Hand-over after the visit to the colocation operator

They want a basic 1U power distribution unit. It is a bar that bolts across a 19-inch rack and shares one feed among the equipment, with no switch, breaker, meter or lamp. Their technicians cable from behind, so the outlets face the rear and the front stays blank. Volume is 20,000 a year.

**Electrical**
- 208 V, two lines and earth, 16 A continuous. The building's 20 A two-pole breaker protects it.
- Twelve IEC 60320 C13 outlets. Any one may draw 15 A.
- One cord with a NEMA L6-20 plug. The socket is up to 3.3 m away along the cable route.
- Live metal keeps 2 mm through air and 2.5 mm over surfaces, to earth and to the other line. The standard test finger touches nothing live.
- Earth pin to any touchable metal: 0.1 ohm at most.

**Rack and neighbours**
- EIA-310, 1U: 44.45 mm of height, 450 mm between posts, 482.6 mm panel width. Hole columns are 465.1 mm apart, with holes 15.875 mm apart.
- Some racks take it on the front posts, others on the rear posts with the outlet face level with them.
- At most 100 mm deep, cord aside.
- Their cord tray bolts to the rear face with four M3 screws, on a centred rectangle of 432 x 22 mm.
- One person holds it while starting the screws: 2.5 kg at most, with cord.

**Handling**
- A jumper pulls out with 10 to 50 N. Pushing one home may take 100 N.
- Somebody will lean on the middle of the far edge with 100 N. Nothing may stay bent.
- The cord anchorage holds a 156 N pull.
- Indoors, 0 to 45 °C, no forced air.

**Our side**
We are a sheet-metal and plastics shop. We do not mould plugs onto cords, and final assembly is hand work at benches.

---

**What the brief comes down to**

Sixteen amps and twelve outlets are easy to carry. The hard parts are 1U of height, 1 mm of width to spare, and 36 connections made by hand 20,000 times a year. The loads are a 100 N push and a 50 N pull at an outlet, 156 N on the cord, and 100 N on the edge farthest from the posts.

**1. Stand the outlets upright, in four gangs of three**

Lying down, a C13 groove is 30.2 long. With 1.8 walls, twelve take 384 of the case's 446 mm. The cord's entry needs 28 more and the tray's screws about 10 at each end, which leaves some 14 for the earth stud and three gaps between gangs. Upright, the pitch is 24.4. Four gangs at 96.5 take 366 mm and leave one end for the cord.

Twelve single outlets would need 24 mouldings and twelve windows. One twelve-way moulding would be 293 mm long, and nylon swells with moisture over its whole length. A three-way sleeve is 73.2 long and has 0.8 of play in its window, which crush ribs take up.

**2. Three bars instead of wire links**

Linking 36 outlet tabs with wire takes 33 links and 66 crimped ends, besides the feeds. Three slotted copper bars replace them. Each drops over twelve tabs, slides 1.4 into their notches, stays there by itself, and is soldered.

- A bar is 7 x 0.8. At a slot 6 x 0.8 remains, so 16 / 4.8 = 3.3 A/mm².
- Over 360 mm a bar has about 1.1 milliohm and loses at most 0.3 W.
- It lies flat to the plugging direction. Over the 47.7 mm between gangs that gives about 4 N/mm, so a gang that shifts 0.2 puts about 1 N on a joint. On edge, the same bar would put about 60 N there.
- The slots are 1.5 off the middle, which leaves 3.0 of air between the closest bars.
- 9 mm of tab separates the solder from the nylon.

**3. Let the outlet carry its own forces**

Each contact is a folded 0.8 brass clip with two leaves. Its nominal throat is 1.25, about 1.3 after rounding, and the 2 mm pin opens it. I estimate 12 N a leaf. Six leaves at a friction of 0.17 to 0.3 then hold a jumper with 12 to 22 N.

A push goes from contact to back plate, weld, body and flange, and so to the steel. A pull goes from the contact's spine to a ledge in the body, then to six snap arms behind the wall. If one 10 x 1.3 arm took all 50 N, it would see about 28 MPa.

The back is welded on, because the weld also closes the joint round the live parts, which screws would leave open. The price is that one bad contact scraps a gang.

**4. Two shells, open to the front during assembly**

The rear shell carries everything. The front shell is a plain U that closes it, so the bench worker has the whole length open for soldering. Both are 1.2 galvanised steel, powder coated; the zinc protects the masked earth seats. In 2.0 sheet the shells would gain about 0.6 kg and the unit would reach 2.6 kg, over the limit.

The rear shell's lips step down and run 15 mm under the front shell with 0.25 of play, so the outside stays level at 43.6. Sheet of 1.2 holds under three turns of an M3 thread, so the threads are clinch nuts. Case screws have 5 mm heads that sink 1.0, less than the sheet.

From the outer face of the rear wall, the contact tabs reach in 39.5. A 57 deep case leaves 16 in front of them.

**5. Ears that fit either way round**

The ears are separate 1.5 steel angles. Their legs bring the width to 449, so their M4 screws must be flush. The screw pattern is centred on the case depth, so an ear also fits with its flange level with the rear wall, 3.6 short of the outlet faces.

For the lean, each ear takes 50 N at 57 mm, which is 90 N at an outer rack screw. With 8 mm of lever on half the flange height, that is about 90 MPa. The weight adds about 25 at the cord end. Mild steel yields at 140 or more.

**6. The cord ends in the steel**

The cord set is bought as a listed unit, 3.7 m long, with the plug moulded on. Two like nylon halves squeeze its jacket from 10.9 to 9.4 at two ribs. Two screws from inside hold them to the wall, at 78 N each. The clamp stands 26 behind the case, and a 20 mm radius at its mouth eases the cord's bend.

**7. Earth**

The cord's earth core goes first on an M4 stud in the rear wall, under its own nut. A second ring feeds the earth bar and a third the front shell's welded stud. Serrated screw heads bond the ears through their coat.

**Making**

- Rear shell: progressive die, then the brake for flanges and end walls, because the stepped lips would lock on a die's punch. The end walls fold last and their tabs swing in behind the step.
- Front shell, ears, contacts: progressive dies.
- Bars: a compound die, then tin.
- Outlet bodies: nylon PA6 V0, a mould with two slides for the snap arms.
- Outlet backs: a plain two-plate mould. Clamp halves: a mould with one slide.
- Bought: cord set, terminals, studs, nuts, washers, screws.

**Assembly**

1. Press the stud and clinch nuts into the rear shell; screw down the end walls' lower tabs.
2. Stand nine contacts in each back, lower the body over them, weld.
3. Snap the gangs in from outside.
4. Screw the clamp on the cord, then to the wall.
5. Stack the earth rings, each under its nut.
6. Hook and solder the bars; push on the three feed terminals.
7. Connect the front shell's earth lead, close the shell, fit the ears.
8. Test earth bond, insulation and every outlet.

**Check against the brief**

- Twelve C13, 208 V: met. 16 A continuous: to be tested for heat; the bars carry 3.3 A/mm² at their slots and at most 4.4 beside the latch hole in the feed tab. An outlet's temperature at 15 A: to be tested.
- NEMA L6-20 plug: met, the cord set has an L6-20P.
- Cord reach 3.3 m: met, 3.7 m.
- 1U height: met, 43.7 with coats.
- 450 between posts: not shown. It is 449 at nominal size, but about 449.4 with coats leaves only 0.3 a side for the scatter of the bends. That scatter must be worked out before release, and the case made narrower if it takes more.
- Panel width and holes: met, 482.6, with three slots an ear on the rack's pitch.
- Front posts: met. Rear posts: missed, because the outlet faces stand 3.6 proud of the ears and so 5.1 proud of the posts, not level with them. Either the rear ears get a longer leg with its screw holes 5.1 further from the flange, or the operator must agree to the 5.1, which we have yet to ask.
- Depth 100: met, 83 over the clamp.
- Mass 2.5 kg: met, about 2.0 kg.
- Tray: met, four M3 nuts on 432 x 22.
- Pull-out 10 to 50 N: to be tested; the leaf force is an estimate.
- Push 100 N: to be tested; the flange overlaps its window by only 0.85 above and below.
- Lean 100 N: to be tested. The worse ear sees about 115 MPa, under its yield, but the 1.2 end walls that the ears pull on are not worked out.
- Cord pull 156 N: to be tested; the grip depends on the jacket.
- Air and surface distances: met. The bars are 3.0 apart, and neighbouring contacts have 3.6 over the surface.
- Test finger: met; the leaves end more than 5 behind the outlet face.
- Earth 0.1 ohm: to be tested, above all through the screws of the coated ears.
- 0 to 45 °C without forced air: to be tested. I estimate 2 W lost in the case, so it has no vents.

The 36 hand-soldered joints remain the largest piece of labour.

design.py (build123d, millimetres) builds the pieces and their assembly, and ends with product, the parts list, where each made piece names the folder of its shop programs. Its other words: bodies: what moves as one, the first standing still; joins: how the copies of a body hold; cables: drawn only; order: each copy with the way it comes from, and how far; stands: false if it is held, hung or bolted down; mounted: what a wall, door or bench holds; set: formed after fitting; yearly: how many are made in a year; spec: the ratings, loads, sizes and flows of such a product; tools: tool points with their payload.

FILE: design.py
"""1U basic rack power distribution unit: 208 V, 16 A, twelve C13 outlets, L6-20P plug. The socket's two-pole 20 A breaker protects it."""

from math import degrees, radians, tan

from build123d import *


# Case. Its origin is the middle of the front face.
WIDTH, HEIGHT, DEPTH = 446, 43.6, 57
SHEET, BEND = 1.2, 1.0
SEAM, LIP_Y, JOG = 25, 10, 30  # the lips step down at JOG degrees and run under the front shell
LAP_PLAY = 0.25  # between sheets that lap, for two coats and the bends' scatter
END_Y, RELIEF = 2.5, 0.8  # end walls
END_TAB_Y, END_TAB_L, END_SCREW = (33, 53), 15, (214.5, 38)  # their tabs swing in between the flanges, behind the lips' step, and are screwed from below
SCREW_X, SCREW_Y = (-75, 106), 16.5  # the same two screws underneath
TRAY_X, TRAY_Z = 216, 11  # threads for a cord retention tray
M3 = {"d": 3, "pitch": 0.5, "length": 5, "head": 5, "clear": 3.4}  # small-head case screws
M4 = {"d": 4, "pitch": 0.7, "length": 6, "head": 6, "clear": 4.5}  # small-head ear screws
CLINCH_M3 = {"d": 3, "across": 6.3, "height": 1.5, "hole": 4.2, "shank": 0.9}  # self-clinching nuts
CLINCH_M4 = {"d": 4, "across": 7.9, "height": 2, "hole": 5.4, "shank": 0.9}

# Ears: EIA-310, 19 inch, 1U
PANEL, RACK_HOLES, RACK_PITCH = 482.6, 465.1, 15.875
EAR_T, EAR_BEND, EAR_R = 1.5, 0.8, 3  # 449 over the legs passes the posts
EAR_SLOT, SLOT_X = (12.2, 7), RACK_HOLES / 2 + 0.4
EAR_LEG, EAR_SCREWS = 52, (30, 20)  # the pattern is centred, so that the ears also fit at the rear

# Outlets: IEC 60320 C13. Outlines are (across the flats, across the line pins, cut corner, radius).
BOSS, WELL, WELL_DEPTH = (15.8, 23, 4.5, 2), (22.6, 30.2, 6.5, 3), 18
PINS = {"L1": (-2, -7), "PE": (2, 0), "L2": (-2, 7)}
PIN_SLOT, FACE_Z, FACE_WALL, LEAD_IN = (4.8, 2.4), 3.6, 2.6, 0.8  # the boss ends FACE_Z outside the wall
WAYS, PITCH, GANGS, GANG_PITCH, GANG_X = 3, 24.4, 4, 96.5, 118
FLANGE, FLANGE_T, DRAFT = (76.3, 35), 2.5, 0.6
SLEEVE, SLEEVE_DEPTH = (PITCH, 32.8, 6.8, 0), 16
WINDOW = (WAYS * PITCH + 0.8, SLEEVE[1] + 0.5)  # nylon swells along the gang
CRUSH_R, CRUSH_L, CRUSH_X = 0.7, 6, -10.4  # tapered ribs take up that play
ARM_X, ARM_W, ARM_ROOT, SLIT, BARB = -2.4, 10, 13, 1.1, 1.2  # two snap arms at each outlet
CATCH = (SHEET + 0.15, SHEET + 0.4)  # a barb's face slopes, to take up the scatter of sheet and coat
HOLLOW, RIB, LANE_DEPTH = (12.7, 19.6, 3.3, 0), 1.4, 24.5  # three lanes, which keep the contacts 5.4 behind the face
LEDGE_W, END_PLAY = 1.4, 0.05  # a ledge over each contact's spine takes the pull of the pin
TONGUE, GROOVE_PLAY = 0.8, 0.1  # on each rib, lengthening the creepage to 3.6
BACK, BACK_T, PEG, PEG_PLAY, TAB_SLOT = (70, 28), 2, (1.6, 3.2, 3), 0.2, (5.2, 1.2)
WELD_BITE, WELD_DEPTH, RIM_W, RIM_H = 0.25, 1, 1.5, 2.7  # ultrasonic shear joint: each boss melts into a rim that is too tight for it

# Contacts and bus bars
LEAF_T, LEAF_BEND, LEAF_W, LEAF_Y = 0.8, 0.8, 4.8, 2.1
SPINE_X, SPINE_L, LEAF_L = -3.7, 10.5, 22.5
THROAT = 1.25  # the 2 mm pin spreads each leaf by 0.375, at 12 N and 280 MPa
LEAF = [(LEAF_Y, 0), (LEAF_Y, SPINE_L + 1.5), ((THROAT + LEAF_T) / 2, LEAF_L - 1.8), (1.55, LEAF_L)]
TAB_L, TAB_TIP = 15, 1  # the tab keeps the soldering iron away from the nylon
NOTCH, NOTCH_AT = (1.4, 1), 11.5  # the bar goes over the tabs and slides into their notches before it is soldered
CONTACT_TURN = {"L1": 180, "PE": 0, "L2": 0}  # both lines have their tabs outward
BUS_W, BUS_T, BUS_SLOT, BUS_ENDS = 7, 0.8, (5.6, 1), (16, 6)  # it lies flat to the plugging, so that it gives and the snap arms take the pull
BUS_OFFSET, BUS_TURN = 1.5, {"L1": 0, "PE": 0, "L2": 180}  # slots off the middle, which leaves 3 of air between the bars
BUS_TAB, BUS_TIP, BUS_HOLE, BUS_HOLE_AT = (8, 6.3), 1, 1.7, 4  # 6.3 x 0.8 quick-connect tab
PUSH_ON_L, PUSH_ON_SLEEVE, PUSH_ON_GRIP = 21, (9, 4), 7.5
PUSH_ON_BITE = 0.06

# Earth stud in the rear wall, and bonding stud behind the front
STUD_X, STUD_Z, STUD_D, STUD_L = 168, -10, 4, 18
BOND_X, BOND_L, BOND_FLANGE_T = 180, 8, 1
WASHER_D, WASHER_BORE, WASHER_T, NUT_AF, NUT_T = 8, 4.3, 0.5, 7, 3.2
RING_T, RING_L, RING_SPLAY, BARREL_D, BARREL_L = 0.8, 17, 20, 5.6, 9

# Cord and its clamp. A half has the cord along y and its parting at z = 0; sizes are (width, height of the half).
CORD_D, CORE_D, TIE_D, CLAMP_X = 10.9, 3.6, 1.4, 193
CLAMP_FLANGE, CLAMP_FLANGE_T, CLAMP_WALL, CLAMP_DRAFT = (34, 14), 2, 1.8, 1
CLAMP_BLOCK, CLAMP_BLOCK_L, CLAMP_TAIL_D, CLAMP_TAIL_L = (28, 11), 16, 16, 26
SPIGOT_L, CORD_HOLE, JACKET_END = 3, CLAMP_TAIL_D + 0.4, 8
GRIP_D, GUIDE_D = 9.4, 11.2  # two ribs squeeze the jacket by 14%
MOUTH_L, MOUTH_R, MOUTH_FLARE = 7, 20, 1.2  # the cord bends over a bell mouth
CLAMP_SCREW, CLAMP_FLOOR, CLAMP_SINK_D, CLAMP_HOLE_D, CLAMP_PILOT_D = (9.5, 11.5), 3, 6.2, 3.2, 2.3
WALL_SCREW, WALL_BOSS_D, WALL_PILOT_L = (-10, 7.3), 6, 9  # each half is screwed to the wall from inside
DOWEL_AT, DOWEL_D, DOWEL_L, DOWEL_PLAY = (12, 3.5), 1.8, 2.5, 0.1

# Plug: part of a bought, listed cord set, whose maker gauges the blades to NEMA WD 6, L6-20P. Its face is at z = 0 and the cord leaves along +z.
PLUG_D, PLUG_L, DOME_L = 39.5, 57, 17
NECK_AF, WAIST_D, COLLAR_AF, NECK_END, COLLAR_AT, TAIL_END = 17, 16, 19, 64, 66, 76
GRIP_RIBS, RIB_GROUPS, RIB_PITCH, RIB_R, RIB_H = 3, (10.5, 25), 4, 1, 0.5
BLADE_R, BLADE_T, BLADE_CORNER, HOOK_AT, BLADE_HOLE, BLADE_HOLE_AT = 11.8, 1.5, 0.75, 8, 2.6, 14.5
BLADES = {"PE": (0, 22.5, 7, 6.2), "L1": (115, 19, 7.4, 5.2), "L2": (245, 19, 6.2, 4.8)}  # angle, length, width, neck; the standard's exact sizes govern
KEY_END, KEY_H = 18.5, 3.5
SHANK_END, CORD_END = 14, 40  # the crimps and the inner moulding are left out
PLUG_AT, PLUG_HEADING, PLUG_TILT, PLUG_SPIN = (-323.5, 73, 19.9), 32, 3, 140

# The cord's way from the clamp to the plug, half a loop of the hank a row
HANK = [
    (186, 104, 15), (167, 130, 18), (123, 158, 34), (54, 180, 45), (-25, 190, 51), (-105, 200, 50),
    (-138, 180, 55), (-159, 152, 38), (-142, 163, 8),
    (-103, 198, 14), (-43, 198, 10), (18, 200, 7), (52, 196, 15), (14, 176, 33), (-47, 178, 31),
    (-101, 191, 25), (-155, 178, 15), (-203, 179, 7), (-222, 208, 6), (-195, 249, 7),
    (-111, 212, 16), (-33, 226, 6), (19, 226, 10), (42, 212, 20), (1, 191, 37), (-52, 188, 41),
    (-104, 195, 35), (-159, 176, 26), (-210, 171, 16), (-248, 207, 17), (-209, 238, 27),
    (-108, 214, 26), (-33, 245, 13), (26, 255, 15), (43, 252, 31), (5, 232, 55), (-47, 214, 50),
    (-102, 203, 24), (-174, 193, 18), (-222, 187, 26), (-254, 215, 27), (-210, 257, 27),
    (-108, 219, 37), (-39, 263, 15), (6, 280, 15), (20, 278, 31), (-14, 256, 58), (-62, 227, 52),
    (-106, 206, 35), (-172, 207, 24), (-214, 213, 19), (-238, 251, 6), (-190, 267, 13),
    (-111, 225, 24), (-52, 278, 15), (-9, 300, 17), (5, 295, 38), (-28, 268, 69), (-73, 228, 59),
    (-110, 209, 45), (-159, 176, 38), (-213, 158, 28),
]
TIE = [
    (-105, 199, 57), (-103, 188, 38), (-100, 185, 23), (-101, 196, 7), (-109, 217, 10),
    (-113, 231, 24), (-111, 224, 41), (-109, 212, 52), (-106, 199, 58), (-107, 196, 62),
]

# Middle lines of the sheet sections
TOP, REAR, END = (HEIGHT - SHEET) / 2, DEPTH - SHEET / 2, (WIDTH - SHEET) / 2
LAP, JOG_Y = TOP - SHEET - LAP_PLAY, SEAM + SHEET / 2 + LAP_PLAY
END_H = 2 * (LAP - BEND) - SHEET
FLANGE_LINE = [(LIP_Y, LAP), (JOG_Y, LAP), (JOG_Y + (TOP - LAP) / tan(radians(JOG)), TOP), (REAR, TOP)]
REAR_LINE = [(y, -z) for y, z in FLANGE_LINE] + FLANGE_LINE[::-1]
FRONT_LINE = [(SEAM, -TOP), (SHEET / 2, -TOP), (SHEET / 2, TOP), (SEAM, TOP)]
END_LINE = [(0, REAR), (END, REAR), (END, END_Y)]
END_TAB_LINE = [(END, 0), (END, LAP), (WIDTH / 2 - END_TAB_L, LAP)]
EAR_LINE = [((PANEL - WIDTH) / 2, EAR_T / 2), (EAR_T / 2, EAR_T / 2), (EAR_T / 2, EAR_LEG)]
SPINE_LINE = [(0, -LEAF_Y), (SPINE_X, -LEAF_Y), (SPINE_X, LEAF_Y), (0, LEAF_Y)]

# Places on the case; z points out of it, but into it at the studs, the nuts and the wall screws, and sideways at the clamp halves
OUTWARD = Rot(-90, 0, 0)
CASE_SCREWS = [Pos(x, SCREW_Y, side * HEIGHT / 2) * Rot(90 - side * 90, 0, 0) for side in (1, -1) for x in SCREW_X]
END_SCREWS = [Pos(side * END_SCREW[0], END_SCREW[1], -HEIGHT / 2) * Rot(180, 0, 0) for side in (1, -1)]
EARS = [Rot(0, turn, 0) * Pos(WIDTH / 2, 0, 0) for turn in (0, 180)]
EAR_HOLES = [Pos(EAR_T, DEPTH / 2 + p.position.X, p.position.Y) * Rot(0, 90, 0) for p in GridLocations(*EAR_SCREWS, 2, 2)]
TRAY_HOLES = [Pos(p.position.X, DEPTH, p.position.Y) * OUTWARD for p in GridLocations(2 * TRAY_X, 2 * TRAY_Z, 2, 2)]
INSIDE = Pos(0, 0, -SHEET) * Rot(180, 0, 0)
CASE_NUTS = [place * Pos(0, 0, LAP - TOP) * INSIDE for place in CASE_SCREWS + END_SCREWS] + [place * INSIDE for place in TRAY_HOLES]
EAR_NUTS = [ear * hole * Pos(0, 0, -EAR_T) * INSIDE for ear in EARS for hole in EAR_HOLES]
GANG_PLACES = [Pos(GANG_X - k * GANG_PITCH, DEPTH, 0) * OUTWARD for k in range(GANGS)]
STUD_PLACE = Pos(STUD_X, DEPTH, STUD_Z) * Rot(90, 0, 0)
BOND_PLACE = Pos(BOND_X, SHEET, 0) * OUTWARD
HALVES = [Pos(CLAMP_X, DEPTH, 0) * Rot(0, turn, 0) for turn in (90, -90)]
WALL_SCREWS = [half * Pos(WALL_SCREW[0], -SHEET, WALL_SCREW[1]) * Rot(90, 0, 0) for half in HALVES]

# Places in a gang and along a bar
WAY_X = [(k - (WAYS - 1) / 2) * PITCH for k in range(WAYS)]
SEATS = {pole: Pos(*at) * Rot(0, 0, CONTACT_TURN[pole]) for pole, at in PINS.items()}
CONTACT_AT = [Pos(x, 0) * seat for x in WAY_X for seat in SEATS.values()]
ARMS_X = [x + ARM_X for x in WAY_X]
BUS_SLOTS = [x - WAY_X[-1] - k * GANG_PITCH - BUS_ENDS[0] for k in range(GANGS) for x in WAY_X]
BUS_L = BUS_ENDS[1] - min(BUS_SLOTS)
ON_FLOOR = (Align.CENTER, Align.CENTER, Align.MIN)
HANGING = (Align.CENTER, Align.CENTER, Align.MAX)


def strip(line, t, bend):
    """The section of a sheet of thickness t, bent along its middle line with one inside radius."""
    with BuildSketch() as section:
        with BuildLine():
            FilletPolyline(line, radius=bend + t / 2)
        trace(line_width=t)
    return section.sketch


def keyed(width, height, cut, radius, grow=0):
    """The C13 outline, with two corners cut on the earth side."""
    x, y = width / 2, height / 2
    with BuildSketch() as outline:
        Polygon((-x, -y), (x - cut, -y), (x, cut - y), (x, y - cut), (x - cut, y), (-x, y), align=None)
        if radius:
            fillet(outline.vertices(), radius)
        if grow:
            offset(amount=grow)
    return outline.sketch


def make_front_shell():
    with BuildPart() as shell:
        with BuildSketch(Plane.YZ):
            add(strip(FRONT_LINE, SHEET, BEND))
        extrude(amount=WIDTH / 2, both=True)
        with Locations(*CASE_SCREWS):
            CounterSinkHole(M3["clear"] / 2, M3["head"] / 2, SHEET, 90)
    return shell.part


def make_rear_shell():
    with BuildPart() as shell:
        with BuildSketch(Plane.YZ):
            add(strip(REAR_LINE, SHEET, BEND))
        extrude(amount=WIDTH / 2, both=True)
        corner = BEND + SHEET
        with BuildSketch(Plane.XZ.offset(-DEPTH)):  # corner reliefs
            with GridLocations(WIDTH, 0, 2, 1):
                RectangleRounded(2 * (corner + RELIEF), HEIGHT - 2 * corner, SHEET / 2)
        extrude(amount=SHEET, mode=Mode.SUBTRACT)
        with BuildSketch():  # end walls
            add(strip(END_LINE, SHEET, BEND))
            mirror(about=Plane.YZ)
        extrude(amount=END_H / 2, both=True)
        with BuildSketch(Plane.XZ.offset(-END_TAB_Y[1])):
            add(strip(END_TAB_LINE, SHEET, BEND))
            mirror(about=Plane.XZ)
            mirror(about=Plane.YZ)
        extrude(amount=END_TAB_Y[1] - END_TAB_Y[0])
        with BuildSketch(Plane.XZ.offset(-DEPTH)):
            with Locations(*[(place.position.X, 0) for place in GANG_PLACES]):
                RectangleRounded(*WINDOW, SHEET / 2)
            with Locations((CLAMP_X, 0)):
                Circle(CORD_HOLE / 2)
            with Locations(*[(place.position.X, place.position.Z) for place in WALL_SCREWS]):
                Circle(CLAMP_HOLE_D / 2)
            with Locations((STUD_X, STUD_Z)):
                Circle(STUD_D / 2)
        extrude(amount=SHEET, mode=Mode.SUBTRACT)
        for places, nut in ((CASE_NUTS, CLINCH_M3), (EAR_NUTS, CLINCH_M4)):
            with Locations(*places):
                Cylinder(nut["hole"] / 2, SHEET, align=HANGING, mode=Mode.SUBTRACT)
        with Locations(*END_SCREWS):
            CounterSinkHole(M3["clear"] / 2, M3["head"] / 2, SHEET, 90)
    return shell.part


def make_rack_ear():
    with BuildPart() as ear:
        with BuildSketch():
            add(strip(EAR_LINE, EAR_T, EAR_BEND))
        extrude(amount=HEIGHT / 2, both=True)
        fillet(ear.edges().filter_by(Axis.Y).group_by(Axis.X)[-1] + ear.edges().filter_by(Axis.X).group_by(Axis.Y)[-1], EAR_R)
        with BuildSketch(Plane.XZ):
            with Locations((SLOT_X - WIDTH / 2, 0)), GridLocations(0, RACK_PITCH, 1, 3):
                SlotOverall(*EAR_SLOT)
        extrude(amount=-EAR_T, mode=Mode.SUBTRACT)
        with Locations(*EAR_HOLES):
            CounterSinkHole(M4["clear"] / 2, M4["head"] / 2, EAR_T, 90)
    return ear.part


def outlet_front_room():
    """What the plug enters: the groove round each boss, and the three pin slots."""
    with BuildPart() as boss:
        with BuildSketch(Plane.XY.offset(FACE_Z - WELL_DEPTH)):
            add(keyed(*BOSS))
        extrude(amount=WELL_DEPTH, taper=DRAFT)
        chamfer(boss.edges().group_by(Axis.Z)[-1], LEAD_IN)
    with BuildPart() as room:
        with BuildSketch(Plane.XY.offset(FACE_Z)):
            add(keyed(*WELL))
        extrude(amount=-WELL_DEPTH, taper=DRAFT)
        add(boss.part, mode=Mode.SUBTRACT)
        with BuildSketch(Plane.XY.offset(FACE_Z - FACE_WALL)):
            with Locations(*PINS.values()):
                Rectangle(*PIN_SLOT)
        extrude(amount=FACE_WALL, taper=-2)
    return [Pos(x, 0) * room.part for x in WAY_X]


def outlet_lanes():
    """The hollow of each boss, which two ribs part into a lane for each contact."""
    with BuildPart() as room:
        with BuildSketch(Plane.XY.offset(-LANE_DEPTH)) as lanes:
            add(keyed(*HOLLOW))
            with GridLocations(0, PINS["L2"][1], 1, 2):
                Rectangle(PITCH, RIB, mode=Mode.SUBTRACT)
            fillet(lanes.vertices(), 0.5)
        extrude(amount=LANE_DEPTH + FACE_Z - FACE_WALL, taper=DRAFT)
        with BuildSketch(Plane.XY.offset(SPINE_L + END_PLAY - LANE_DEPTH)):  # ledges
            with Locations(*SEATS.values()), Locations((SPINE_X, 0)):
                Rectangle(LEDGE_W, PINS["L2"][1] - RIB / 2)
        extrude(amount=LANE_DEPTH, taper=-DRAFT, mode=Mode.SUBTRACT)
    return [Pos(x, 0) * room.part for x in WAY_X]


def outlet_tongues(play=0):
    """A tongue on the end of each rib, at its +y side; with play, its groove."""
    with BuildPart() as tongues:
        with BuildSketch():
            with Locations(*[(x, (RIB - TONGUE) / 2) for x in WAY_X]), GridLocations(0, PINS["L2"][1], 1, 2):
                Rectangle(HOLLOW[0] + TONGUE + 2 * play, TONGUE + 2 * play)
        extrude(amount=-TONGUE - play, taper=2)
    return tongues.part


def outlet_as_moulded():
    with BuildPart() as body:
        with BuildSketch():
            RectangleRounded(*FLANGE, 1.5)
        extrude(amount=FLANGE_T, taper=2)
        fillet(body.edges().group_by(Axis.Z)[-1], 0.8)
        with BuildSketch():  # stock for the bosses
            with Locations(*[(x, 0) for x in WAY_X]):
                add(keyed(*WELL).scale(0.9))
        extrude(amount=FACE_Z)
        with BuildSketch() as sleeves:
            with Locations(*[(x, 0) for x in WAY_X]):
                add(keyed(*SLEEVE))
            fillet(sleeves.vertices(), 0.7)
        extrude(amount=-SLEEVE_DEPTH, taper=DRAFT)
        with BuildSketch(Plane.XY.offset(-LANE_DEPTH)):  # the bosses run on behind, to give the leaves their length
            with Locations(*[(x, 0) for x in WAY_X]):
                add(keyed(*BOSS))
        extrude(amount=LANE_DEPTH - SLEEVE_DEPTH, taper=-DRAFT)
        with BuildSketch():  # crush ribs
            with GridLocations(WINDOW[0] - 2 * CRUSH_R, SLEEVE[1] / 2, 2, 2):
                Circle(CRUSH_R)
            with Locations((CRUSH_X, 0)), GridLocations(PITCH, WINDOW[1] - 2 * CRUSH_R, WAYS, 2):
                Circle(CRUSH_R)
        extrude(amount=-CRUSH_L, taper=3)
        add(outlet_front_room() + outlet_lanes(), mode=Mode.SUBTRACT)
        add(Pos(0, 0, -LANE_DEPTH) * outlet_tongues())
        wall, (near, far) = SLEEVE[1] / 2, CATCH
        for x in ARMS_X:
            for side in (1, -1):
                with BuildSketch(Plane.XZ.offset(side * wall)):
                    with Locations((x, 0)):
                        Rectangle(ARM_W + 2 * SLIT, ARM_ROOT, align=(Align.CENTER, Align.MAX))
                    with Locations((x, -near)):
                        Rectangle(ARM_W, ARM_ROOT, align=(Align.CENTER, Align.MAX), mode=Mode.SUBTRACT)
                extrude(amount=2, both=True, mode=Mode.SUBTRACT)
            with BuildSketch(Plane.YZ.offset(x)):
                Polygon((wall - 0.5, -near), (wall - 0.5, -ARM_ROOT), (wall + BARB, -far - 1), (wall + BARB, -far), (wall, -near), align=None)
                mirror(about=Plane.YZ)
            extrude(amount=ARM_W / 2, both=True)
    return body.part


def make_outlet_body():
    """As welded: what stood in the way of the back's rims has melted, and fills their funnels."""
    with BuildPart() as body:
        add(outlet_as_moulded())
        with BuildSketch(Plane.XY.offset(-LANE_DEPTH)):
            with Locations(*[(x, 0) for x in WAY_X]):
                add(keyed(*BOSS, grow=RIM_W / 2) - keyed(*BOSS, grow=-RIM_W / 2))
        extrude(amount=RIM_H)
        add(Pos(0, 0, -LANE_DEPTH) * make_outlet_back(), mode=Mode.SUBTRACT)
    return body.part


def make_outlet_back():
    ways = [(x, 0) for x in WAY_X]
    with BuildPart() as back:
        with BuildSketch():
            RectangleRounded(*BACK, 2)
        extrude(amount=-BACK_T, taper=2)
        with BuildSketch():
            with Locations(*ways):
                add(keyed(*BOSS, grow=RIM_W))
        extrude(amount=RIM_H, taper=2)
        for start, height, taper in ((0, WELD_DEPTH, 0), (WELD_DEPTH, RIM_H - WELD_DEPTH, -25)):  # the funnel centres the boss and takes the flash
            with BuildSketch(Plane.XY.offset(start)):
                with Locations(*ways):
                    add(keyed(*BOSS, grow=-WELD_BITE))
            extrude(amount=height, taper=taper, mode=Mode.SUBTRACT)
        with BuildSketch():  # pegs hold the contacts upright while the lanes go over them
            with Locations(*CONTACT_AT), Locations(((LEAF_W + PEG[0]) / 2 + PEG_PLAY, 0)):
                Rectangle(*PEG[:2])
            with Locations(*ways), Locations(SEATS["L1"], SEATS["PE"]), Locations((SPINE_X - (LEAF_T + PEG[0]) / 2 - PEG_PLAY, 0)):
                Rectangle(*PEG[:2])
        extrude(amount=PEG[2], taper=4)
        with BuildSketch(Plane.XY.offset(-BACK_T)):
            with Locations(*CONTACT_AT), Locations((0, LEAF_Y)):
                Rectangle(*TAB_SLOT)
        extrude(amount=BACK_T, taper=-4, mode=Mode.SUBTRACT)
        add(outlet_tongues(GROOVE_PLAY), mode=Mode.SUBTRACT)
    return back.part


def make_contact():
    with BuildPart() as contact:
        with BuildSketch():
            add(strip(SPINE_LINE, LEAF_T, LEAF_BEND))
        extrude(amount=SPINE_L)
        with BuildSketch(Plane.YZ):
            add(strip(LEAF, LEAF_T, LEAF_BEND))
            mirror(about=Plane.YZ)
        extrude(amount=LEAF_W / 2, both=True)
        with BuildSketch(Plane.XZ.offset(-LEAF_Y)) as tab:
            Rectangle(LEAF_W, TAB_L, align=(Align.CENTER, Align.MAX))
            chamfer(tab.vertices().group_by(Axis.Y)[0], TAB_TIP)
            with Locations((LEAF_W / 2, -NOTCH_AT)):
                Rectangle(*NOTCH, align=(Align.MAX, Align.CENTER), mode=Mode.SUBTRACT)
        extrude(amount=LEAF_T / 2, both=True)
    return contact.part

def make_bus_bar():
    with BuildPart() as bar:
        with BuildSketch() as outline:
            Rectangle(*BUS_TAB, align=(Align.MAX, Align.CENTER))
            chamfer(outline.vertices().group_by(Axis.X)[-1], BUS_TIP)
            with Locations((-BUS_TAB[0], 0)):
                Rectangle(BUS_L - BUS_TAB[0], BUS_W, align=(Align.MAX, Align.CENTER))
            with Locations((-BUS_HOLE_AT, 0)):
                Circle(BUS_HOLE / 2, mode=Mode.SUBTRACT)
            with Locations(*[(x, BUS_OFFSET) for x in BUS_SLOTS]):
                Rectangle(*BUS_SLOT, mode=Mode.SUBTRACT)
        extrude(amount=BUS_T / 2, both=True)
    return bar.part


def clamp_room():
    """A half's hollow, between its flange and its end wall."""
    (w, h), wall = CLAMP_BLOCK, CLAMP_WALL
    with BuildPart() as room:
        with BuildSketch():
            with Locations((0, CLAMP_FLANGE_T)):
                RectangleRounded(w - 2 * wall, CLAMP_BLOCK_L - wall - CLAMP_FLANGE_T, 0.8, align=(Align.CENTER, Align.MIN))
        extrude(amount=h - wall, taper=CLAMP_DRAFT)
    return room.part


def clamp_bore():
    guide, grip, bell = GUIDE_D / 2, GRIP_D / 2, CLAMP_TAIL_L - MOUTH_L
    with BuildPart() as bore:
        with BuildSketch():
            with BuildLine():
                Polyline((guide, bell), (guide, CLAMP_BLOCK_L), (grip, CLAMP_BLOCK_L), (grip, 0), (guide, 0), (guide, -SPIGOT_L),
                         (0, -SPIGOT_L), (0, CLAMP_TAIL_L), (guide + MOUTH_FLARE, CLAMP_TAIL_L))
                RadiusArc((guide, bell), (guide + MOUTH_FLARE, CLAMP_TAIL_L), MOUTH_R)
            make_face()
        revolve(axis=Axis.Y)
    return bore.part


def clamp_wall_pilot():
    return Pos(WALL_SCREW[0], 0, WALL_SCREW[1]) * OUTWARD * Cone(CLAMP_PILOT_D / 2 + 0.05, CLAMP_PILOT_D / 2 - 0.05, WALL_PILOT_L, align=ON_FLOOR, mode=Mode.PRIVATE)


def make_clamp_half():
    (w, h), wall, (screw_x, screw_y), (dowel_x, dowel_y) = CLAMP_BLOCK, CLAMP_WALL, CLAMP_SCREW, DOWEL_AT
    with BuildPart() as half:
        with BuildSketch():
            RectangleRounded(w, 2 * CLAMP_BLOCK_L, 3.5)
        extrude(amount=h, taper=CLAMP_DRAFT)
        fillet(half.edges().group_by(Axis.Z)[-1], 1)
        with BuildSketch():
            Rectangle(CLAMP_FLANGE[0], 2 * CLAMP_FLANGE_T)
        extrude(amount=CLAMP_FLANGE[1], taper=DRAFT)
        split(bisect_by=Plane.ZX)
        with BuildSketch():  # spigot and tail
            with Locations((0, -SPIGOT_L)):
                Rectangle(CLAMP_TAIL_D / 2, SPIGOT_L + CLAMP_TAIL_L, align=Align.MIN)
        revolve(axis=Axis((0, 0, 0), (0, -1, 0)), revolution_arc=180)
        add(clamp_room(), mode=Mode.SUBTRACT)
        with BuildSketch(Plane.XY.offset(h - wall)):  # bosses
            with Locations((screw_x, screw_y)):
                Circle(CLAMP_SINK_D / 2 + 0.9)
            with Locations((-screw_x, screw_y)):
                Circle(CLAMP_PILOT_D * 1.35)
                Rectangle(CLAMP_PILOT_D * 1.35, CLAMP_PILOT_D * 1.35, align=(Align.MAX, Align.MIN))
            with Locations((dowel_x, dowel_y), (-dowel_x, dowel_y)):
                Circle(DOWEL_D)
        extrude(amount=wall - h, taper=DRAFT)
        with BuildSketch(Plane.XZ):
            with Locations(WALL_SCREW):
                Circle(WALL_BOSS_D / 2)
                Rectangle(WALL_BOSS_D, h - wall - WALL_SCREW[1], align=(Align.CENTER, Align.MIN))
        extrude(amount=-screw_y)
        with Locations((screw_x, screw_y, CLAMP_FLOOR)):
            Cone(CLAMP_SINK_D / 2 - 0.15, CLAMP_SINK_D / 2, h - CLAMP_FLOOR, align=ON_FLOOR, mode=Mode.SUBTRACT)
            Hole(CLAMP_HOLE_D / 2, CLAMP_FLOOR)
        with Locations((-screw_x, screw_y)):
            Cone(CLAMP_PILOT_D / 2 + 0.05, CLAMP_PILOT_D / 2 - 0.05, h - wall, align=ON_FLOOR, mode=Mode.SUBTRACT)
        with Locations((dowel_x, dowel_y)):
            Cone(DOWEL_D / 2 - 0.2, DOWEL_D / 2, DOWEL_L, align=HANGING)
        with Locations((-dowel_x, dowel_y)):
            Cylinder(DOWEL_D / 2 + DOWEL_PLAY, DOWEL_L + 0.5, align=ON_FLOOR, mode=Mode.SUBTRACT)
        add([clamp_bore(), clamp_wall_pilot()], mode=Mode.SUBTRACT)
    return half.part


# Bought parts


def make_blade(pole):
    _, length, width, neck = BLADES[pole]
    with BuildPart() as blade:
        with BuildSketch(Plane.XY.offset(-length)):
            Circle(BLADE_R + BLADE_T / 2)
            Circle(BLADE_R - BLADE_T / 2, mode=Mode.SUBTRACT)
        extrude(amount=length + SHANK_END)
        with BuildSketch(Plane.YZ) as outline:
            Rectangle(width, 2 * length)
            fillet(outline.vertices(), BLADE_CORNER)
            with Locations((width / 2 - neck, 0)):  # the neck leaves a hook that locks on a turn to the right
                Rectangle(width, HOOK_AT, align=Align.MAX, mode=Mode.SUBTRACT)
            with Locations((0, -BLADE_HOLE_AT)):
                Circle(BLADE_HOLE / 2, mode=Mode.SUBTRACT)
        extrude(amount=2 * BLADE_R, mode=Mode.INTERSECT)
        if pole == "PE":
            with Locations(Rot(0, 0, degrees((BLADE_T - width) / 2 / BLADE_R)) * Pos(BLADE_R + BLADE_T / 4, 0, -HOOK_AT)):
                Box(KEY_H, BLADE_T, KEY_END - HOOK_AT, align=(Align.MAX, Align.CENTER, Align.MAX))
    return blade.part


def make_plug_body():
    r = PLUG_D / 2
    with BuildPart() as body:
        for flats, start, end in ((NECK_AF, PLUG_L - DOME_L, NECK_END), (COLLAR_AF, COLLAR_AT, TAIL_END)):
            with BuildPart() as tail:
                with BuildSketch(Plane.XY.offset(start)) as facets:
                    RegularPolygon(flats / 2, 6, major_radius=False)
                    fillet(facets.vertices(), 3)
                extrude(amount=end - start)
                fillet(tail.edges().filter_by(Axis.Z, reverse=True), 1.8)
        Cylinder(WAIST_D / 2, COLLAR_AT + 2, align=ON_FLOOR)
        with BuildSketch(Plane.XZ) as profile:
            with BuildLine():
                Polyline((r - DOME_L, PLUG_L), (0, PLUG_L), (0, 0), (r, 0), (r, PLUG_L - DOME_L))
                RadiusArc((r, PLUG_L - DOME_L), (r - DOME_L, PLUG_L), -DOME_L)
            make_face()
            fillet(profile.vertices().sort_by_distance((r, 0))[0], 0.5)
            with Locations(*[(r + RIB_H - RIB_R, z) for z in RIB_GROUPS]), GridLocations(0, RIB_PITCH, 1, GRIP_RIBS):
                Circle(RIB_R)
        revolve(axis=Axis.Z)
        with Locations((0, 0, CORD_END)):  # room for the jacket, but none for the cores
            Cylinder(CORD_D / 2, TAIL_END, align=ON_FLOOR, mode=Mode.SUBTRACT)
        add([Rot(0, 0, turn) * make_blade(pole) for pole, (turn, *_) in BLADES.items()], mode=Mode.SUBTRACT)
    return body.part


def make_flat_screw(screw):
    with BuildPart() as part:
        Cylinder(screw["d"] / 2, screw["length"], align=HANGING)
        Cone(screw["d"] / 2, screw["head"] / 2, (screw["head"] - screw["d"]) / 2, align=HANGING)
        with BuildSketch():
            with PolarLocations(0, 2, angular_range=180):
                Rectangle(screw["d"], screw["d"] / 4)
        extrude(amount=-screw["d"] / 3, taper=15, mode=Mode.SUBTRACT)
    return part.part


def make_clamp_screw():
    with BuildPart() as screw:
        Cylinder(5.5 / 2, 2.4, align=ON_FLOOR)
        fillet(screw.edges().group_by(Axis.Z)[-1], 1.2)
        Cylinder(2.9 / 2, 9.5, align=HANGING)
    return screw.part


def make_stud():
    with BuildPart() as stud:
        Cylinder(STUD_D / 2, STUD_L, align=ON_FLOOR)
    return stud.part


def make_bond_stud():
    with BuildPart() as stud:
        Cylinder(WASHER_D / 2, BOND_FLANGE_T, align=ON_FLOOR)
        Cylinder(STUD_D / 2, BOND_FLANGE_T + BOND_L, align=ON_FLOOR)
    return stud.part


def make_clinch_nut(nut):
    with BuildPart() as part:
        Cylinder(nut["across"] / 2, nut["height"], align=ON_FLOOR)
        Cylinder(nut["hole"] / 2, nut["shank"], align=HANGING)
        Hole(nut["d"] / 2)
    return part.part


def make_nut():
    with BuildPart() as nut:
        with BuildSketch():
            RegularPolygon(NUT_AF / 2, 6, major_radius=False)
            Circle(STUD_D / 2, mode=Mode.SUBTRACT)
        extrude(amount=NUT_T)
    return nut.part


def make_toothed_washer():
    with BuildPart() as washer:
        with BuildSketch():
            Circle(WASHER_D / 2)
            Circle(WASHER_BORE / 2, mode=Mode.SUBTRACT)
            with PolarLocations(WASHER_D / 2, 8):
                Rectangle(2, 1.2, mode=Mode.SUBTRACT)
        extrude(amount=WASHER_T)
    return washer.part


def make_ring_terminal():
    with BuildPart() as ring:
        with BuildSketch():
            Circle(WASHER_D / 2)
            Rectangle(CORE_D, RING_L - BARREL_L + 1, align=(Align.CENTER, Align.MIN))
            Circle(WASHER_BORE / 2, mode=Mode.SUBTRACT)
        extrude(amount=RING_T)
        with BuildSketch(Plane.XZ.offset(-RING_L)):
            with Locations((0, BARREL_D / 2)):
                Circle(BARREL_D / 2)
                Circle(CORE_D / 2, mode=Mode.SUBTRACT)
        extrude(amount=BARREL_L)
    return ring.part


def make_push_on():
    with BuildPart() as terminal:
        with BuildSketch(Plane.YZ.offset(-PUSH_ON_GRIP)):
            RectangleRounded(*PUSH_ON_SLEEVE, 1)
        extrude(amount=PUSH_ON_L / 2)
        with BuildSketch(Plane.YZ.offset(PUSH_ON_L - PUSH_ON_GRIP)):
            Circle(BARREL_D / 2)
            Circle(CORE_D / 2, mode=Mode.SUBTRACT)
        extrude(amount=-PUSH_ON_L / 2)
        Box(PUSH_ON_GRIP, BUS_TAB[1], BUS_T - PUSH_ON_BITE, align=(Align.MAX, Align.CENTER, Align.CENTER), mode=Mode.SUBTRACT)
    return terminal.part


# Where the pieces stand
CASE = Pos(0, 0, HEIGHT / 2)
GANG = [CASE * place for place in GANG_PLACES]
HOOKED = Pos(WAY_X[-1], 0, -LANE_DEPTH - NOTCH_AT + (NOTCH[1] - BUS_T) / 2)
FIRST_SLOT = {pole: (seat * Pos((LEAF_W - BUS_SLOT[0]) / 2 - NOTCH[0], LEAF_Y)).position for pole, seat in SEATS.items()}
BUS = {pole: GANG[0] * HOOKED * Pos(at) * Rot(BUS_TURN[pole], 0, 0) * Pos(BUS_ENDS[0], -BUS_OFFSET) for pole, at in FIRST_SLOT.items()}
STACK = [CASE * STUD_PLACE * Pos(0, 0, SHEET + k * (WASHER_T + RING_T + NUT_T)) * Rot(0, 0, side * RING_SPLAY) for k, side in enumerate((-1, 1, -1))]
STACK += [CASE * BOND_PLACE * Pos(0, 0, BOND_FLANGE_T) * Rot(0, 0, -90)]
RING = [level * Pos(0, 0, WASHER_T) for level in STACK]
CLAMP = CASE * Pos(CLAMP_X, DEPTH, 0)
PLUG = Pos(*PLUG_AT) * Rot(0, 0, PLUG_HEADING) * Rot(0, 90 - PLUG_TILT, 0) * Rot(0, 0, PLUG_SPIN)
BLADE = {pole: PLUG * Rot(0, 0, turn) for pole, (turn, *_) in BLADES.items()}

if __name__ == "__main__":
    ear, case_screw, ear_screw = make_rack_ear(), make_flat_screw(M3), make_flat_screw(M4)
    outlet, back, contact, bus, push_on = make_outlet_body(), make_outlet_back(), make_contact(), make_bus_bar(), make_push_on()
    half, clamp_screw = make_clamp_half(), make_clamp_screw()
    washer, ring, nut = make_toothed_washer(), make_ring_terminal(), make_nut()
    case_nut, ear_nut = make_clinch_nut(CLINCH_M3), make_clinch_nut(CLINCH_M4)
    assembly = Compound(children=[
        CASE * make_rear_shell(),  # Rear shell-1
        CASE * make_front_shell(),  # Front shell-1
        *[CASE * place * case_screw for place in CASE_SCREWS + END_SCREWS],  # Case screw
        *[CASE * place * ear for place in EARS],  # Rack ear
        *[CASE * place * hole * ear_screw for place in EARS for hole in EAR_HOLES],  # Ear screw
        *[CASE * place * case_nut for place in CASE_NUTS],  # Case nut
        *[CASE * place * ear_nut for place in EAR_NUTS],  # Ear nut
        *[place * outlet for place in GANG],  # Outlet body
        *[place * Pos(0, 0, -LANE_DEPTH) * back for place in GANG],  # Outlet back
        *[place * Pos(0, 0, -LANE_DEPTH) * seat * contact for place in GANG for seat in CONTACT_AT],  # Contact
        BUS["L1"] * bus,  # Line bus bar-1
        BUS["L2"] * bus,  # Line bus bar-2
        BUS["PE"] * bus,  # Earth bus bar-1
        *[place * push_on for place in BUS.values()],  # Push-on terminal
        CASE * STUD_PLACE * make_stud(),  # Earth stud-1
        CASE * BOND_PLACE * make_bond_stud(),  # Bonding stud-1
        *[level * washer for level in STACK],  # Toothed washer
        *[place * ring for place in RING],  # Earth ring terminal
        *[level * Pos(0, 0, WASHER_T + RING_T) * nut for level in STACK],  # Earth nut
        *[CASE * place * half for place in HALVES],  # Cord clamp half
        *[CASE * place * clamp_screw for place in [at * Pos(*CLAMP_SCREW, CLAMP_FLOOR) for at in HALVES] + WALL_SCREWS],  # Clamp screw
        PLUG * make_plug_body(),  # Plug body-1
        BLADE["PE"] * make_blade("PE"),  # Earth blade-1
        BLADE["L1"] * make_blade("L1"),  # Line blade-1
        BLADE["L2"] * make_blade("L2"),  # Narrow line blade-1
    ])


def spot(place, at, way):
    """A point of a cable and its direction, given in a piece's own frame."""
    point = (place * Pos(*at)).position
    return ["frame", list(point), list((place * Pos(Vector(at) + Vector(way))).position - point)]


def through(points):
    """A smooth run through all points but the first and the last."""
    return [["frame", list(p), list((Vector(after) - Vector(before)).normalized())] for before, p, after in zip(points, points[1:], points[2:])]


def into_push_on(pole):
    return [spot(BUS[pole], (x - PUSH_ON_GRIP, 0, 0), BACK_X) for x in (PUSH_ON_L, PUSH_ON_L / 2)]


def at_ring(k, along, way):
    return spot(RING[k], (0, RING_L - along, BARREL_D / 2), way)


def copies(name, count, first=1):
    return [f"{name}-{first + k}" for k in range(count)]


def flat_screw(screw):
    thread = {"male": True, "d": screw["d"], "pitch": screw["pitch"], "from": [0, 0, (screw["d"] - screw["head"]) / 2], "to": [0, 0, -screw["length"]]}
    name = "small-head countersunk screw M{d}x{length}, head {head}, cross recess, black zinc, serrated under the head".format(**screw)
    return {"bought": name, "material": "steel", "finish": BLACK_ZINC, "threads": [thread]}


BLACK, NYLON, PVC = "#262422 paint", "#2b2b2c plastic", "#222221 plastic"
BLACK_ZINC = "blackened steel"
CORD_SET = "UL 817 listed cord set, moulded NEMA L6-20P plug 250 V 20 A on 3.7 m of SJT 3 x 12 AWG"
COLOUR = {"L1": "black plastic", "L2": "white plastic", "PE": "green plastic"}
X, Y, Z, BACK_X, BACK_Y, BACK_Z = (1, 0, 0), (0, 1, 0), (0, 0, 1), (-1, 0, 0), (0, -1, 0), (0, 0, -1)

clamp_out, plug_in = spot(CLAMP, (0, CLAMP_TAIL_L, 0), Y), spot(PLUG, (0, 0, TAIL_END), BACK_Z)
cord = [spot(CLAMP, (0, -JACKET_END - 1, 0), Y), clamp_out, *through([clamp_out[1], *HANK, plug_in[1]]), plug_in, spot(PLUG, (0, 0, CORD_END), BACK_Z)]
cores = [
    # the two lines, from the cord to their bars
    ("L1", [spot(CLAMP, (-1, -JACKET_END, 2), BACK_Y), spot(CLAMP, (-4, -28, 9), (-0.5, -1, 0.3)), *into_push_on("L1")]),
    ("L2", [spot(CLAMP, (-1, -JACKET_END, -2), BACK_Y), spot(CLAMP, (-4, -28, -9), (-0.5, -1, -0.3)), *into_push_on("L2")]),
    # earth, with the most slack, to the stud
    ("PE", [spot(CLAMP, (2, -JACKET_END, 0), BACK_Y), spot(CLAMP, (10, -24, -2), X), spot(CLAMP, (17, -14, 6), (0, 0.7, 1)),
            spot(CLAMP, (-4, -6, 16), BACK_X), at_ring(0, 0, BACK_Y), at_ring(0, BARREL_L, BACK_Y)]),
    # from the stud to the earth bar
    ("PE", [at_ring(1, BARREL_L, Y), at_ring(1, 0, Y), spot(CLAMP, (-32, -17, 14), BACK_Y), spot(CLAMP, (-24, -24, 4), (1, 0, -0.7)),
            spot(CLAMP, (-12, -29, 0), BACK_Y), *into_push_on("PE")]),
    # and to the front shell, long enough to be fastened with the shell laid open
    ("PE", [at_ring(2, BARREL_L, Y), at_ring(2, 0, Y), spot(CLAMP, (-8, -16, 14), (1, -0.5, 0)), spot(CLAMP, (14, -33, 10), (0.3, -0.5, -1)),
            spot(CLAMP, (10, -35, -12), (-0.5, -1, 0)), spot(CLAMP, (17, -46, -6), (0.5, -0.5, 1)), at_ring(3, 0, BACK_Y), at_ring(3, BARREL_L, BACK_Y)]),
    # in the plug, from the cord to the blades
    *[(pole, [spot(place, (2.2, 0, CORD_END), BACK_Z), spot(place, (BLADE_R, 0, SHANK_END), BACK_Z)]) for pole, place in BLADE.items()],
]
contacts = [copies("Contact", len(CONTACT_AT), 1 + k * len(CONTACT_AT)) for k in range(GANGS)]
bars = ["Line bus bar-1", "Earth bus bar-1", "Line bus bar-2"]
stack = ["Toothed washer", "Earth ring terminal", "Earth nut"]

product = {
    "name": "1U basic rack PDU, 208 V 16 A, 12 x C13",
    "yearly": 20000,
    "pieces": {
        "Rear shell": {"folder": "rear_shell", "material": "galvanised steel DX51D", "finish": BLACK},
        "Front shell": {"folder": "front_shell", "material": "galvanised steel DX51D", "finish": BLACK},
        "Rack ear": {"folder": "rack_ear", "material": "steel DC01", "finish": BLACK},
        "Outlet body": {"folder": "outlet_body", "material": "PA6 V0", "finish": NYLON, "set": True},
        "Outlet back": {"folder": "outlet_back", "material": "PA6 V0", "finish": NYLON},
        "Contact": {"folder": "contact", "material": "brass C260", "finish": "tin"},
        "Line bus bar": {"folder": "bus_bar", "material": "copper", "finish": "tin"},
        "Earth bus bar": {"folder": "bus_bar", "material": "copper", "finish": "tin"},
        "Cord clamp half": {"folder": "clamp_half", "material": "PA6 V0", "finish": NYLON},
        "Plug body": {"bought": CORD_SET, "material": "PVC", "finish": PVC},
        **{blade: {"bought": CORD_SET, "material": "brass", "finish": "brass"} for blade in ("Earth blade", "Line blade", "Narrow line blade")},
        "Case screw": flat_screw(M3),
        "Ear screw": flat_screw(M4),
        "Case nut": {"bought": "CLINCH M3"},
        "Ear nut": {"bought": "CLINCH M4"},
        "Clamp screw": {"bought": "TAPPING 2.9x9.5"},
        "Earth stud": {"bought": f"STUD M{STUD_D}x{STUD_L}", "material": "steel", "finish": BLACK_ZINC},  # drawn without its flush head and clinch ribs
        "Bonding stud": {"bought": f"flanged capacitor-discharge weld stud M{STUD_D}x{BOND_L}", "material": "steel", "finish": "copper", "threads": [
            {"male": True, "d": STUD_D, "pitch": M4["pitch"], "from": [0, 0, BOND_FLANGE_T], "to": [0, 0, BOND_FLANGE_T + BOND_L]}]},
        "Earth nut": {"bought": "ISO4032 M4"},
        "Toothed washer": {"bought": "toothed lock washer DIN 6797 A M4", "material": "steel", "finish": "zinc steel"},
        "Earth ring terminal": {"bought": "crimp ring terminal M4, 12 AWG", "material": "copper", "finish": "tin"},
        "Push-on terminal": {"bought": "sleeved push-on crimp terminal 6.3 x 0.8, 12 AWG, 24 A", "material": "brass", "finish": "yellow plastic", "grams": 1.5},
    },
    "bodies": {"frame": ["Rear shell-1"]},
    "joins": [
        *[[clinched, "Rear shell-1", "press"] for clinched in ["Earth stud-1", *copies("Case nut", len(CASE_NUTS)), *copies("Ear nut", 8)]],  # the sheet flows into their undercuts
        *[[body, "Rear shell-1", "snap"] for body in copies("Outlet body", GANGS)],
        ["Bonding stud-1", "Front shell-1", "weld"],  # by discharge, which leaves no mark on the front
        *[[back, body, "weld"] for back, body in zip(copies("Outlet back", GANGS), copies("Outlet body", GANGS))],  # ultrasonic
        *[[contact, bars[k % 3], "solder"] for gang in contacts for k, contact in enumerate(gang)],  # soft solder, by iron
        *[[terminal, bar, "press"] for terminal, bar in zip(copies("Push-on terminal", 3), bars)],  # sprung and latched
    ],
    "cables": [
        {"d": CORD_D, "finish": "black rubber", "through": cord},  # 3 x 12 AWG, 3.7 m
        *[{"d": CORE_D, "finish": COLOUR[pole], "through": way} for pole, way in cores],
        {"d": TIE_D, "finish": "black rubber", "through": through([TIE[-3], *TIE, TIE[-1]])},  # twist tie
    ],

    "order": [
        {"put": ["Rear shell-1"]},
        {"put": ["Earth stud-1"], "from": Y, "travel": 20},
        {"put": copies("Case nut", 2), "from": BACK_Z, "travel": 10},
        {"put": copies("Case nut", 4, 3), "from": Z, "travel": 10},
        {"put": copies("Case nut", 4, 7), "from": BACK_Y, "travel": 20},
        {"put": copies("Ear nut", 4), "from": BACK_X, "travel": 20},
        {"put": copies("Ear nut", 4, 5), "from": X, "travel": 20},
        {"put": copies("Case screw", 2, 5), "from": BACK_Z, "travel": 10},
        *[step for k, gang in enumerate(contacts, 1) for step in (
            {"group": f"gang {k}", "steps": [
                {"put": [f"Outlet back-{k}"]},
                {"put": gang, "from": Y, "travel": 20},
                {"put": [f"Outlet body-{k}"], "from": Y, "travel": 30},
            ]},
            {"put": [f"@gang {k}"], "from": Y, "travel": 45},
        )],
        {"put": ["Plug body-1", "Earth blade-1", "Line blade-1", "Narrow line blade-1"], "from": Z, "travel": 50},
        {"group": "clamp", "steps": [
            {"put": ["Cord clamp half-1"]},
            {"put": ["Cord clamp half-2"], "from": BACK_X, "travel": 20},
            {"put": ["Clamp screw-1"], "from": X, "travel": 20},
            {"put": ["Clamp screw-2"], "from": BACK_X, "travel": 20},
        ]},
        {"put": ["@clamp"], "from": Y, "travel": 25},
        {"put": copies("Clamp screw", 2, 3), "from": BACK_Y, "travel": 20},
        *[{"put": [f"{name}-{k}"], "from": BACK_Y, "travel": 60} for k in (1, 2, 3) for name in stack],
        *[{"put": [bar], "path": [[side * (NOTCH[0] + 0.4), 0, 0], [0, -30, 0]]} for bar, side in zip(bars, (-1, 1, 1))],
        {"put": copies("Push-on terminal", 3), "path": [[9, 0, 0], [0, -45, 0]]},
        {"group": "front", "steps": [
            {"put": ["Front shell-1"]},
            *[{"put": [name], "from": Y, "travel": 30} for name in ["Bonding stud-1", *[f"{name}-4" for name in stack]]],
        ]},
        {"put": ["@front"], "from": BACK_Y, "travel": 30},
        {"put": copies("Case screw", 2), "from": Z, "travel": 10},
        {"put": copies("Case screw", 2, 3), "from": BACK_Z, "travel": 10},
        {"put": ["Rack ear-1"], "from": X, "travel": 20},
        {"put": copies("Ear screw", 4), "from": X, "travel": 12},
        {"put": ["Rack ear-2"], "from": BACK_X, "travel": 20},
        {"put": copies("Ear screw", 4, 5), "from": BACK_X, "travel": 12},
    ],
    "stands": False,
    "mounted": copies("Rack ear", 2),
    "spec": {
        "mates": [["Rack ear-1", "rack 19 1U"], ["Outlet body-1", "C13"], ["Plug body-1", "NEMA L6-20P"]],
        "swap": {"pull": BACK_Y, "grip": "Rack ear-1", "tools": True},
        "loads": [
            *[{"on": name, "newtons": 156 / 2, "way": Y} for name in copies("Cord clamp half", 2)],  # a pull on the cord
            {"on": "Outlet body-2", "newtons": 50, "way": Y},  # a jumper is pulled out
            {"on": "Outlet back-3", "newtons": 100, "way": BACK_Y},  # and one is pushed home
            {"on": "Rear shell-1", "newtons": 100, "way": BACK_Z, "at": [0, DEPTH, HEIGHT]},  # a hand leans on the rear edge
        ],
        "grams": 1250,
        "volts": 208, "watts": 3328, "ip": 20,
        "amps": {"Line bus bar-1": 16, "Line bus bar-2": 16, "Line blade-1": 16, "Contact-1": 15},
        "live": {name: 208 for name in [bars[0], bars[2], *[c for gang in contacts for k, c in enumerate(gang) if k % 3 != 1]]},
    },
}
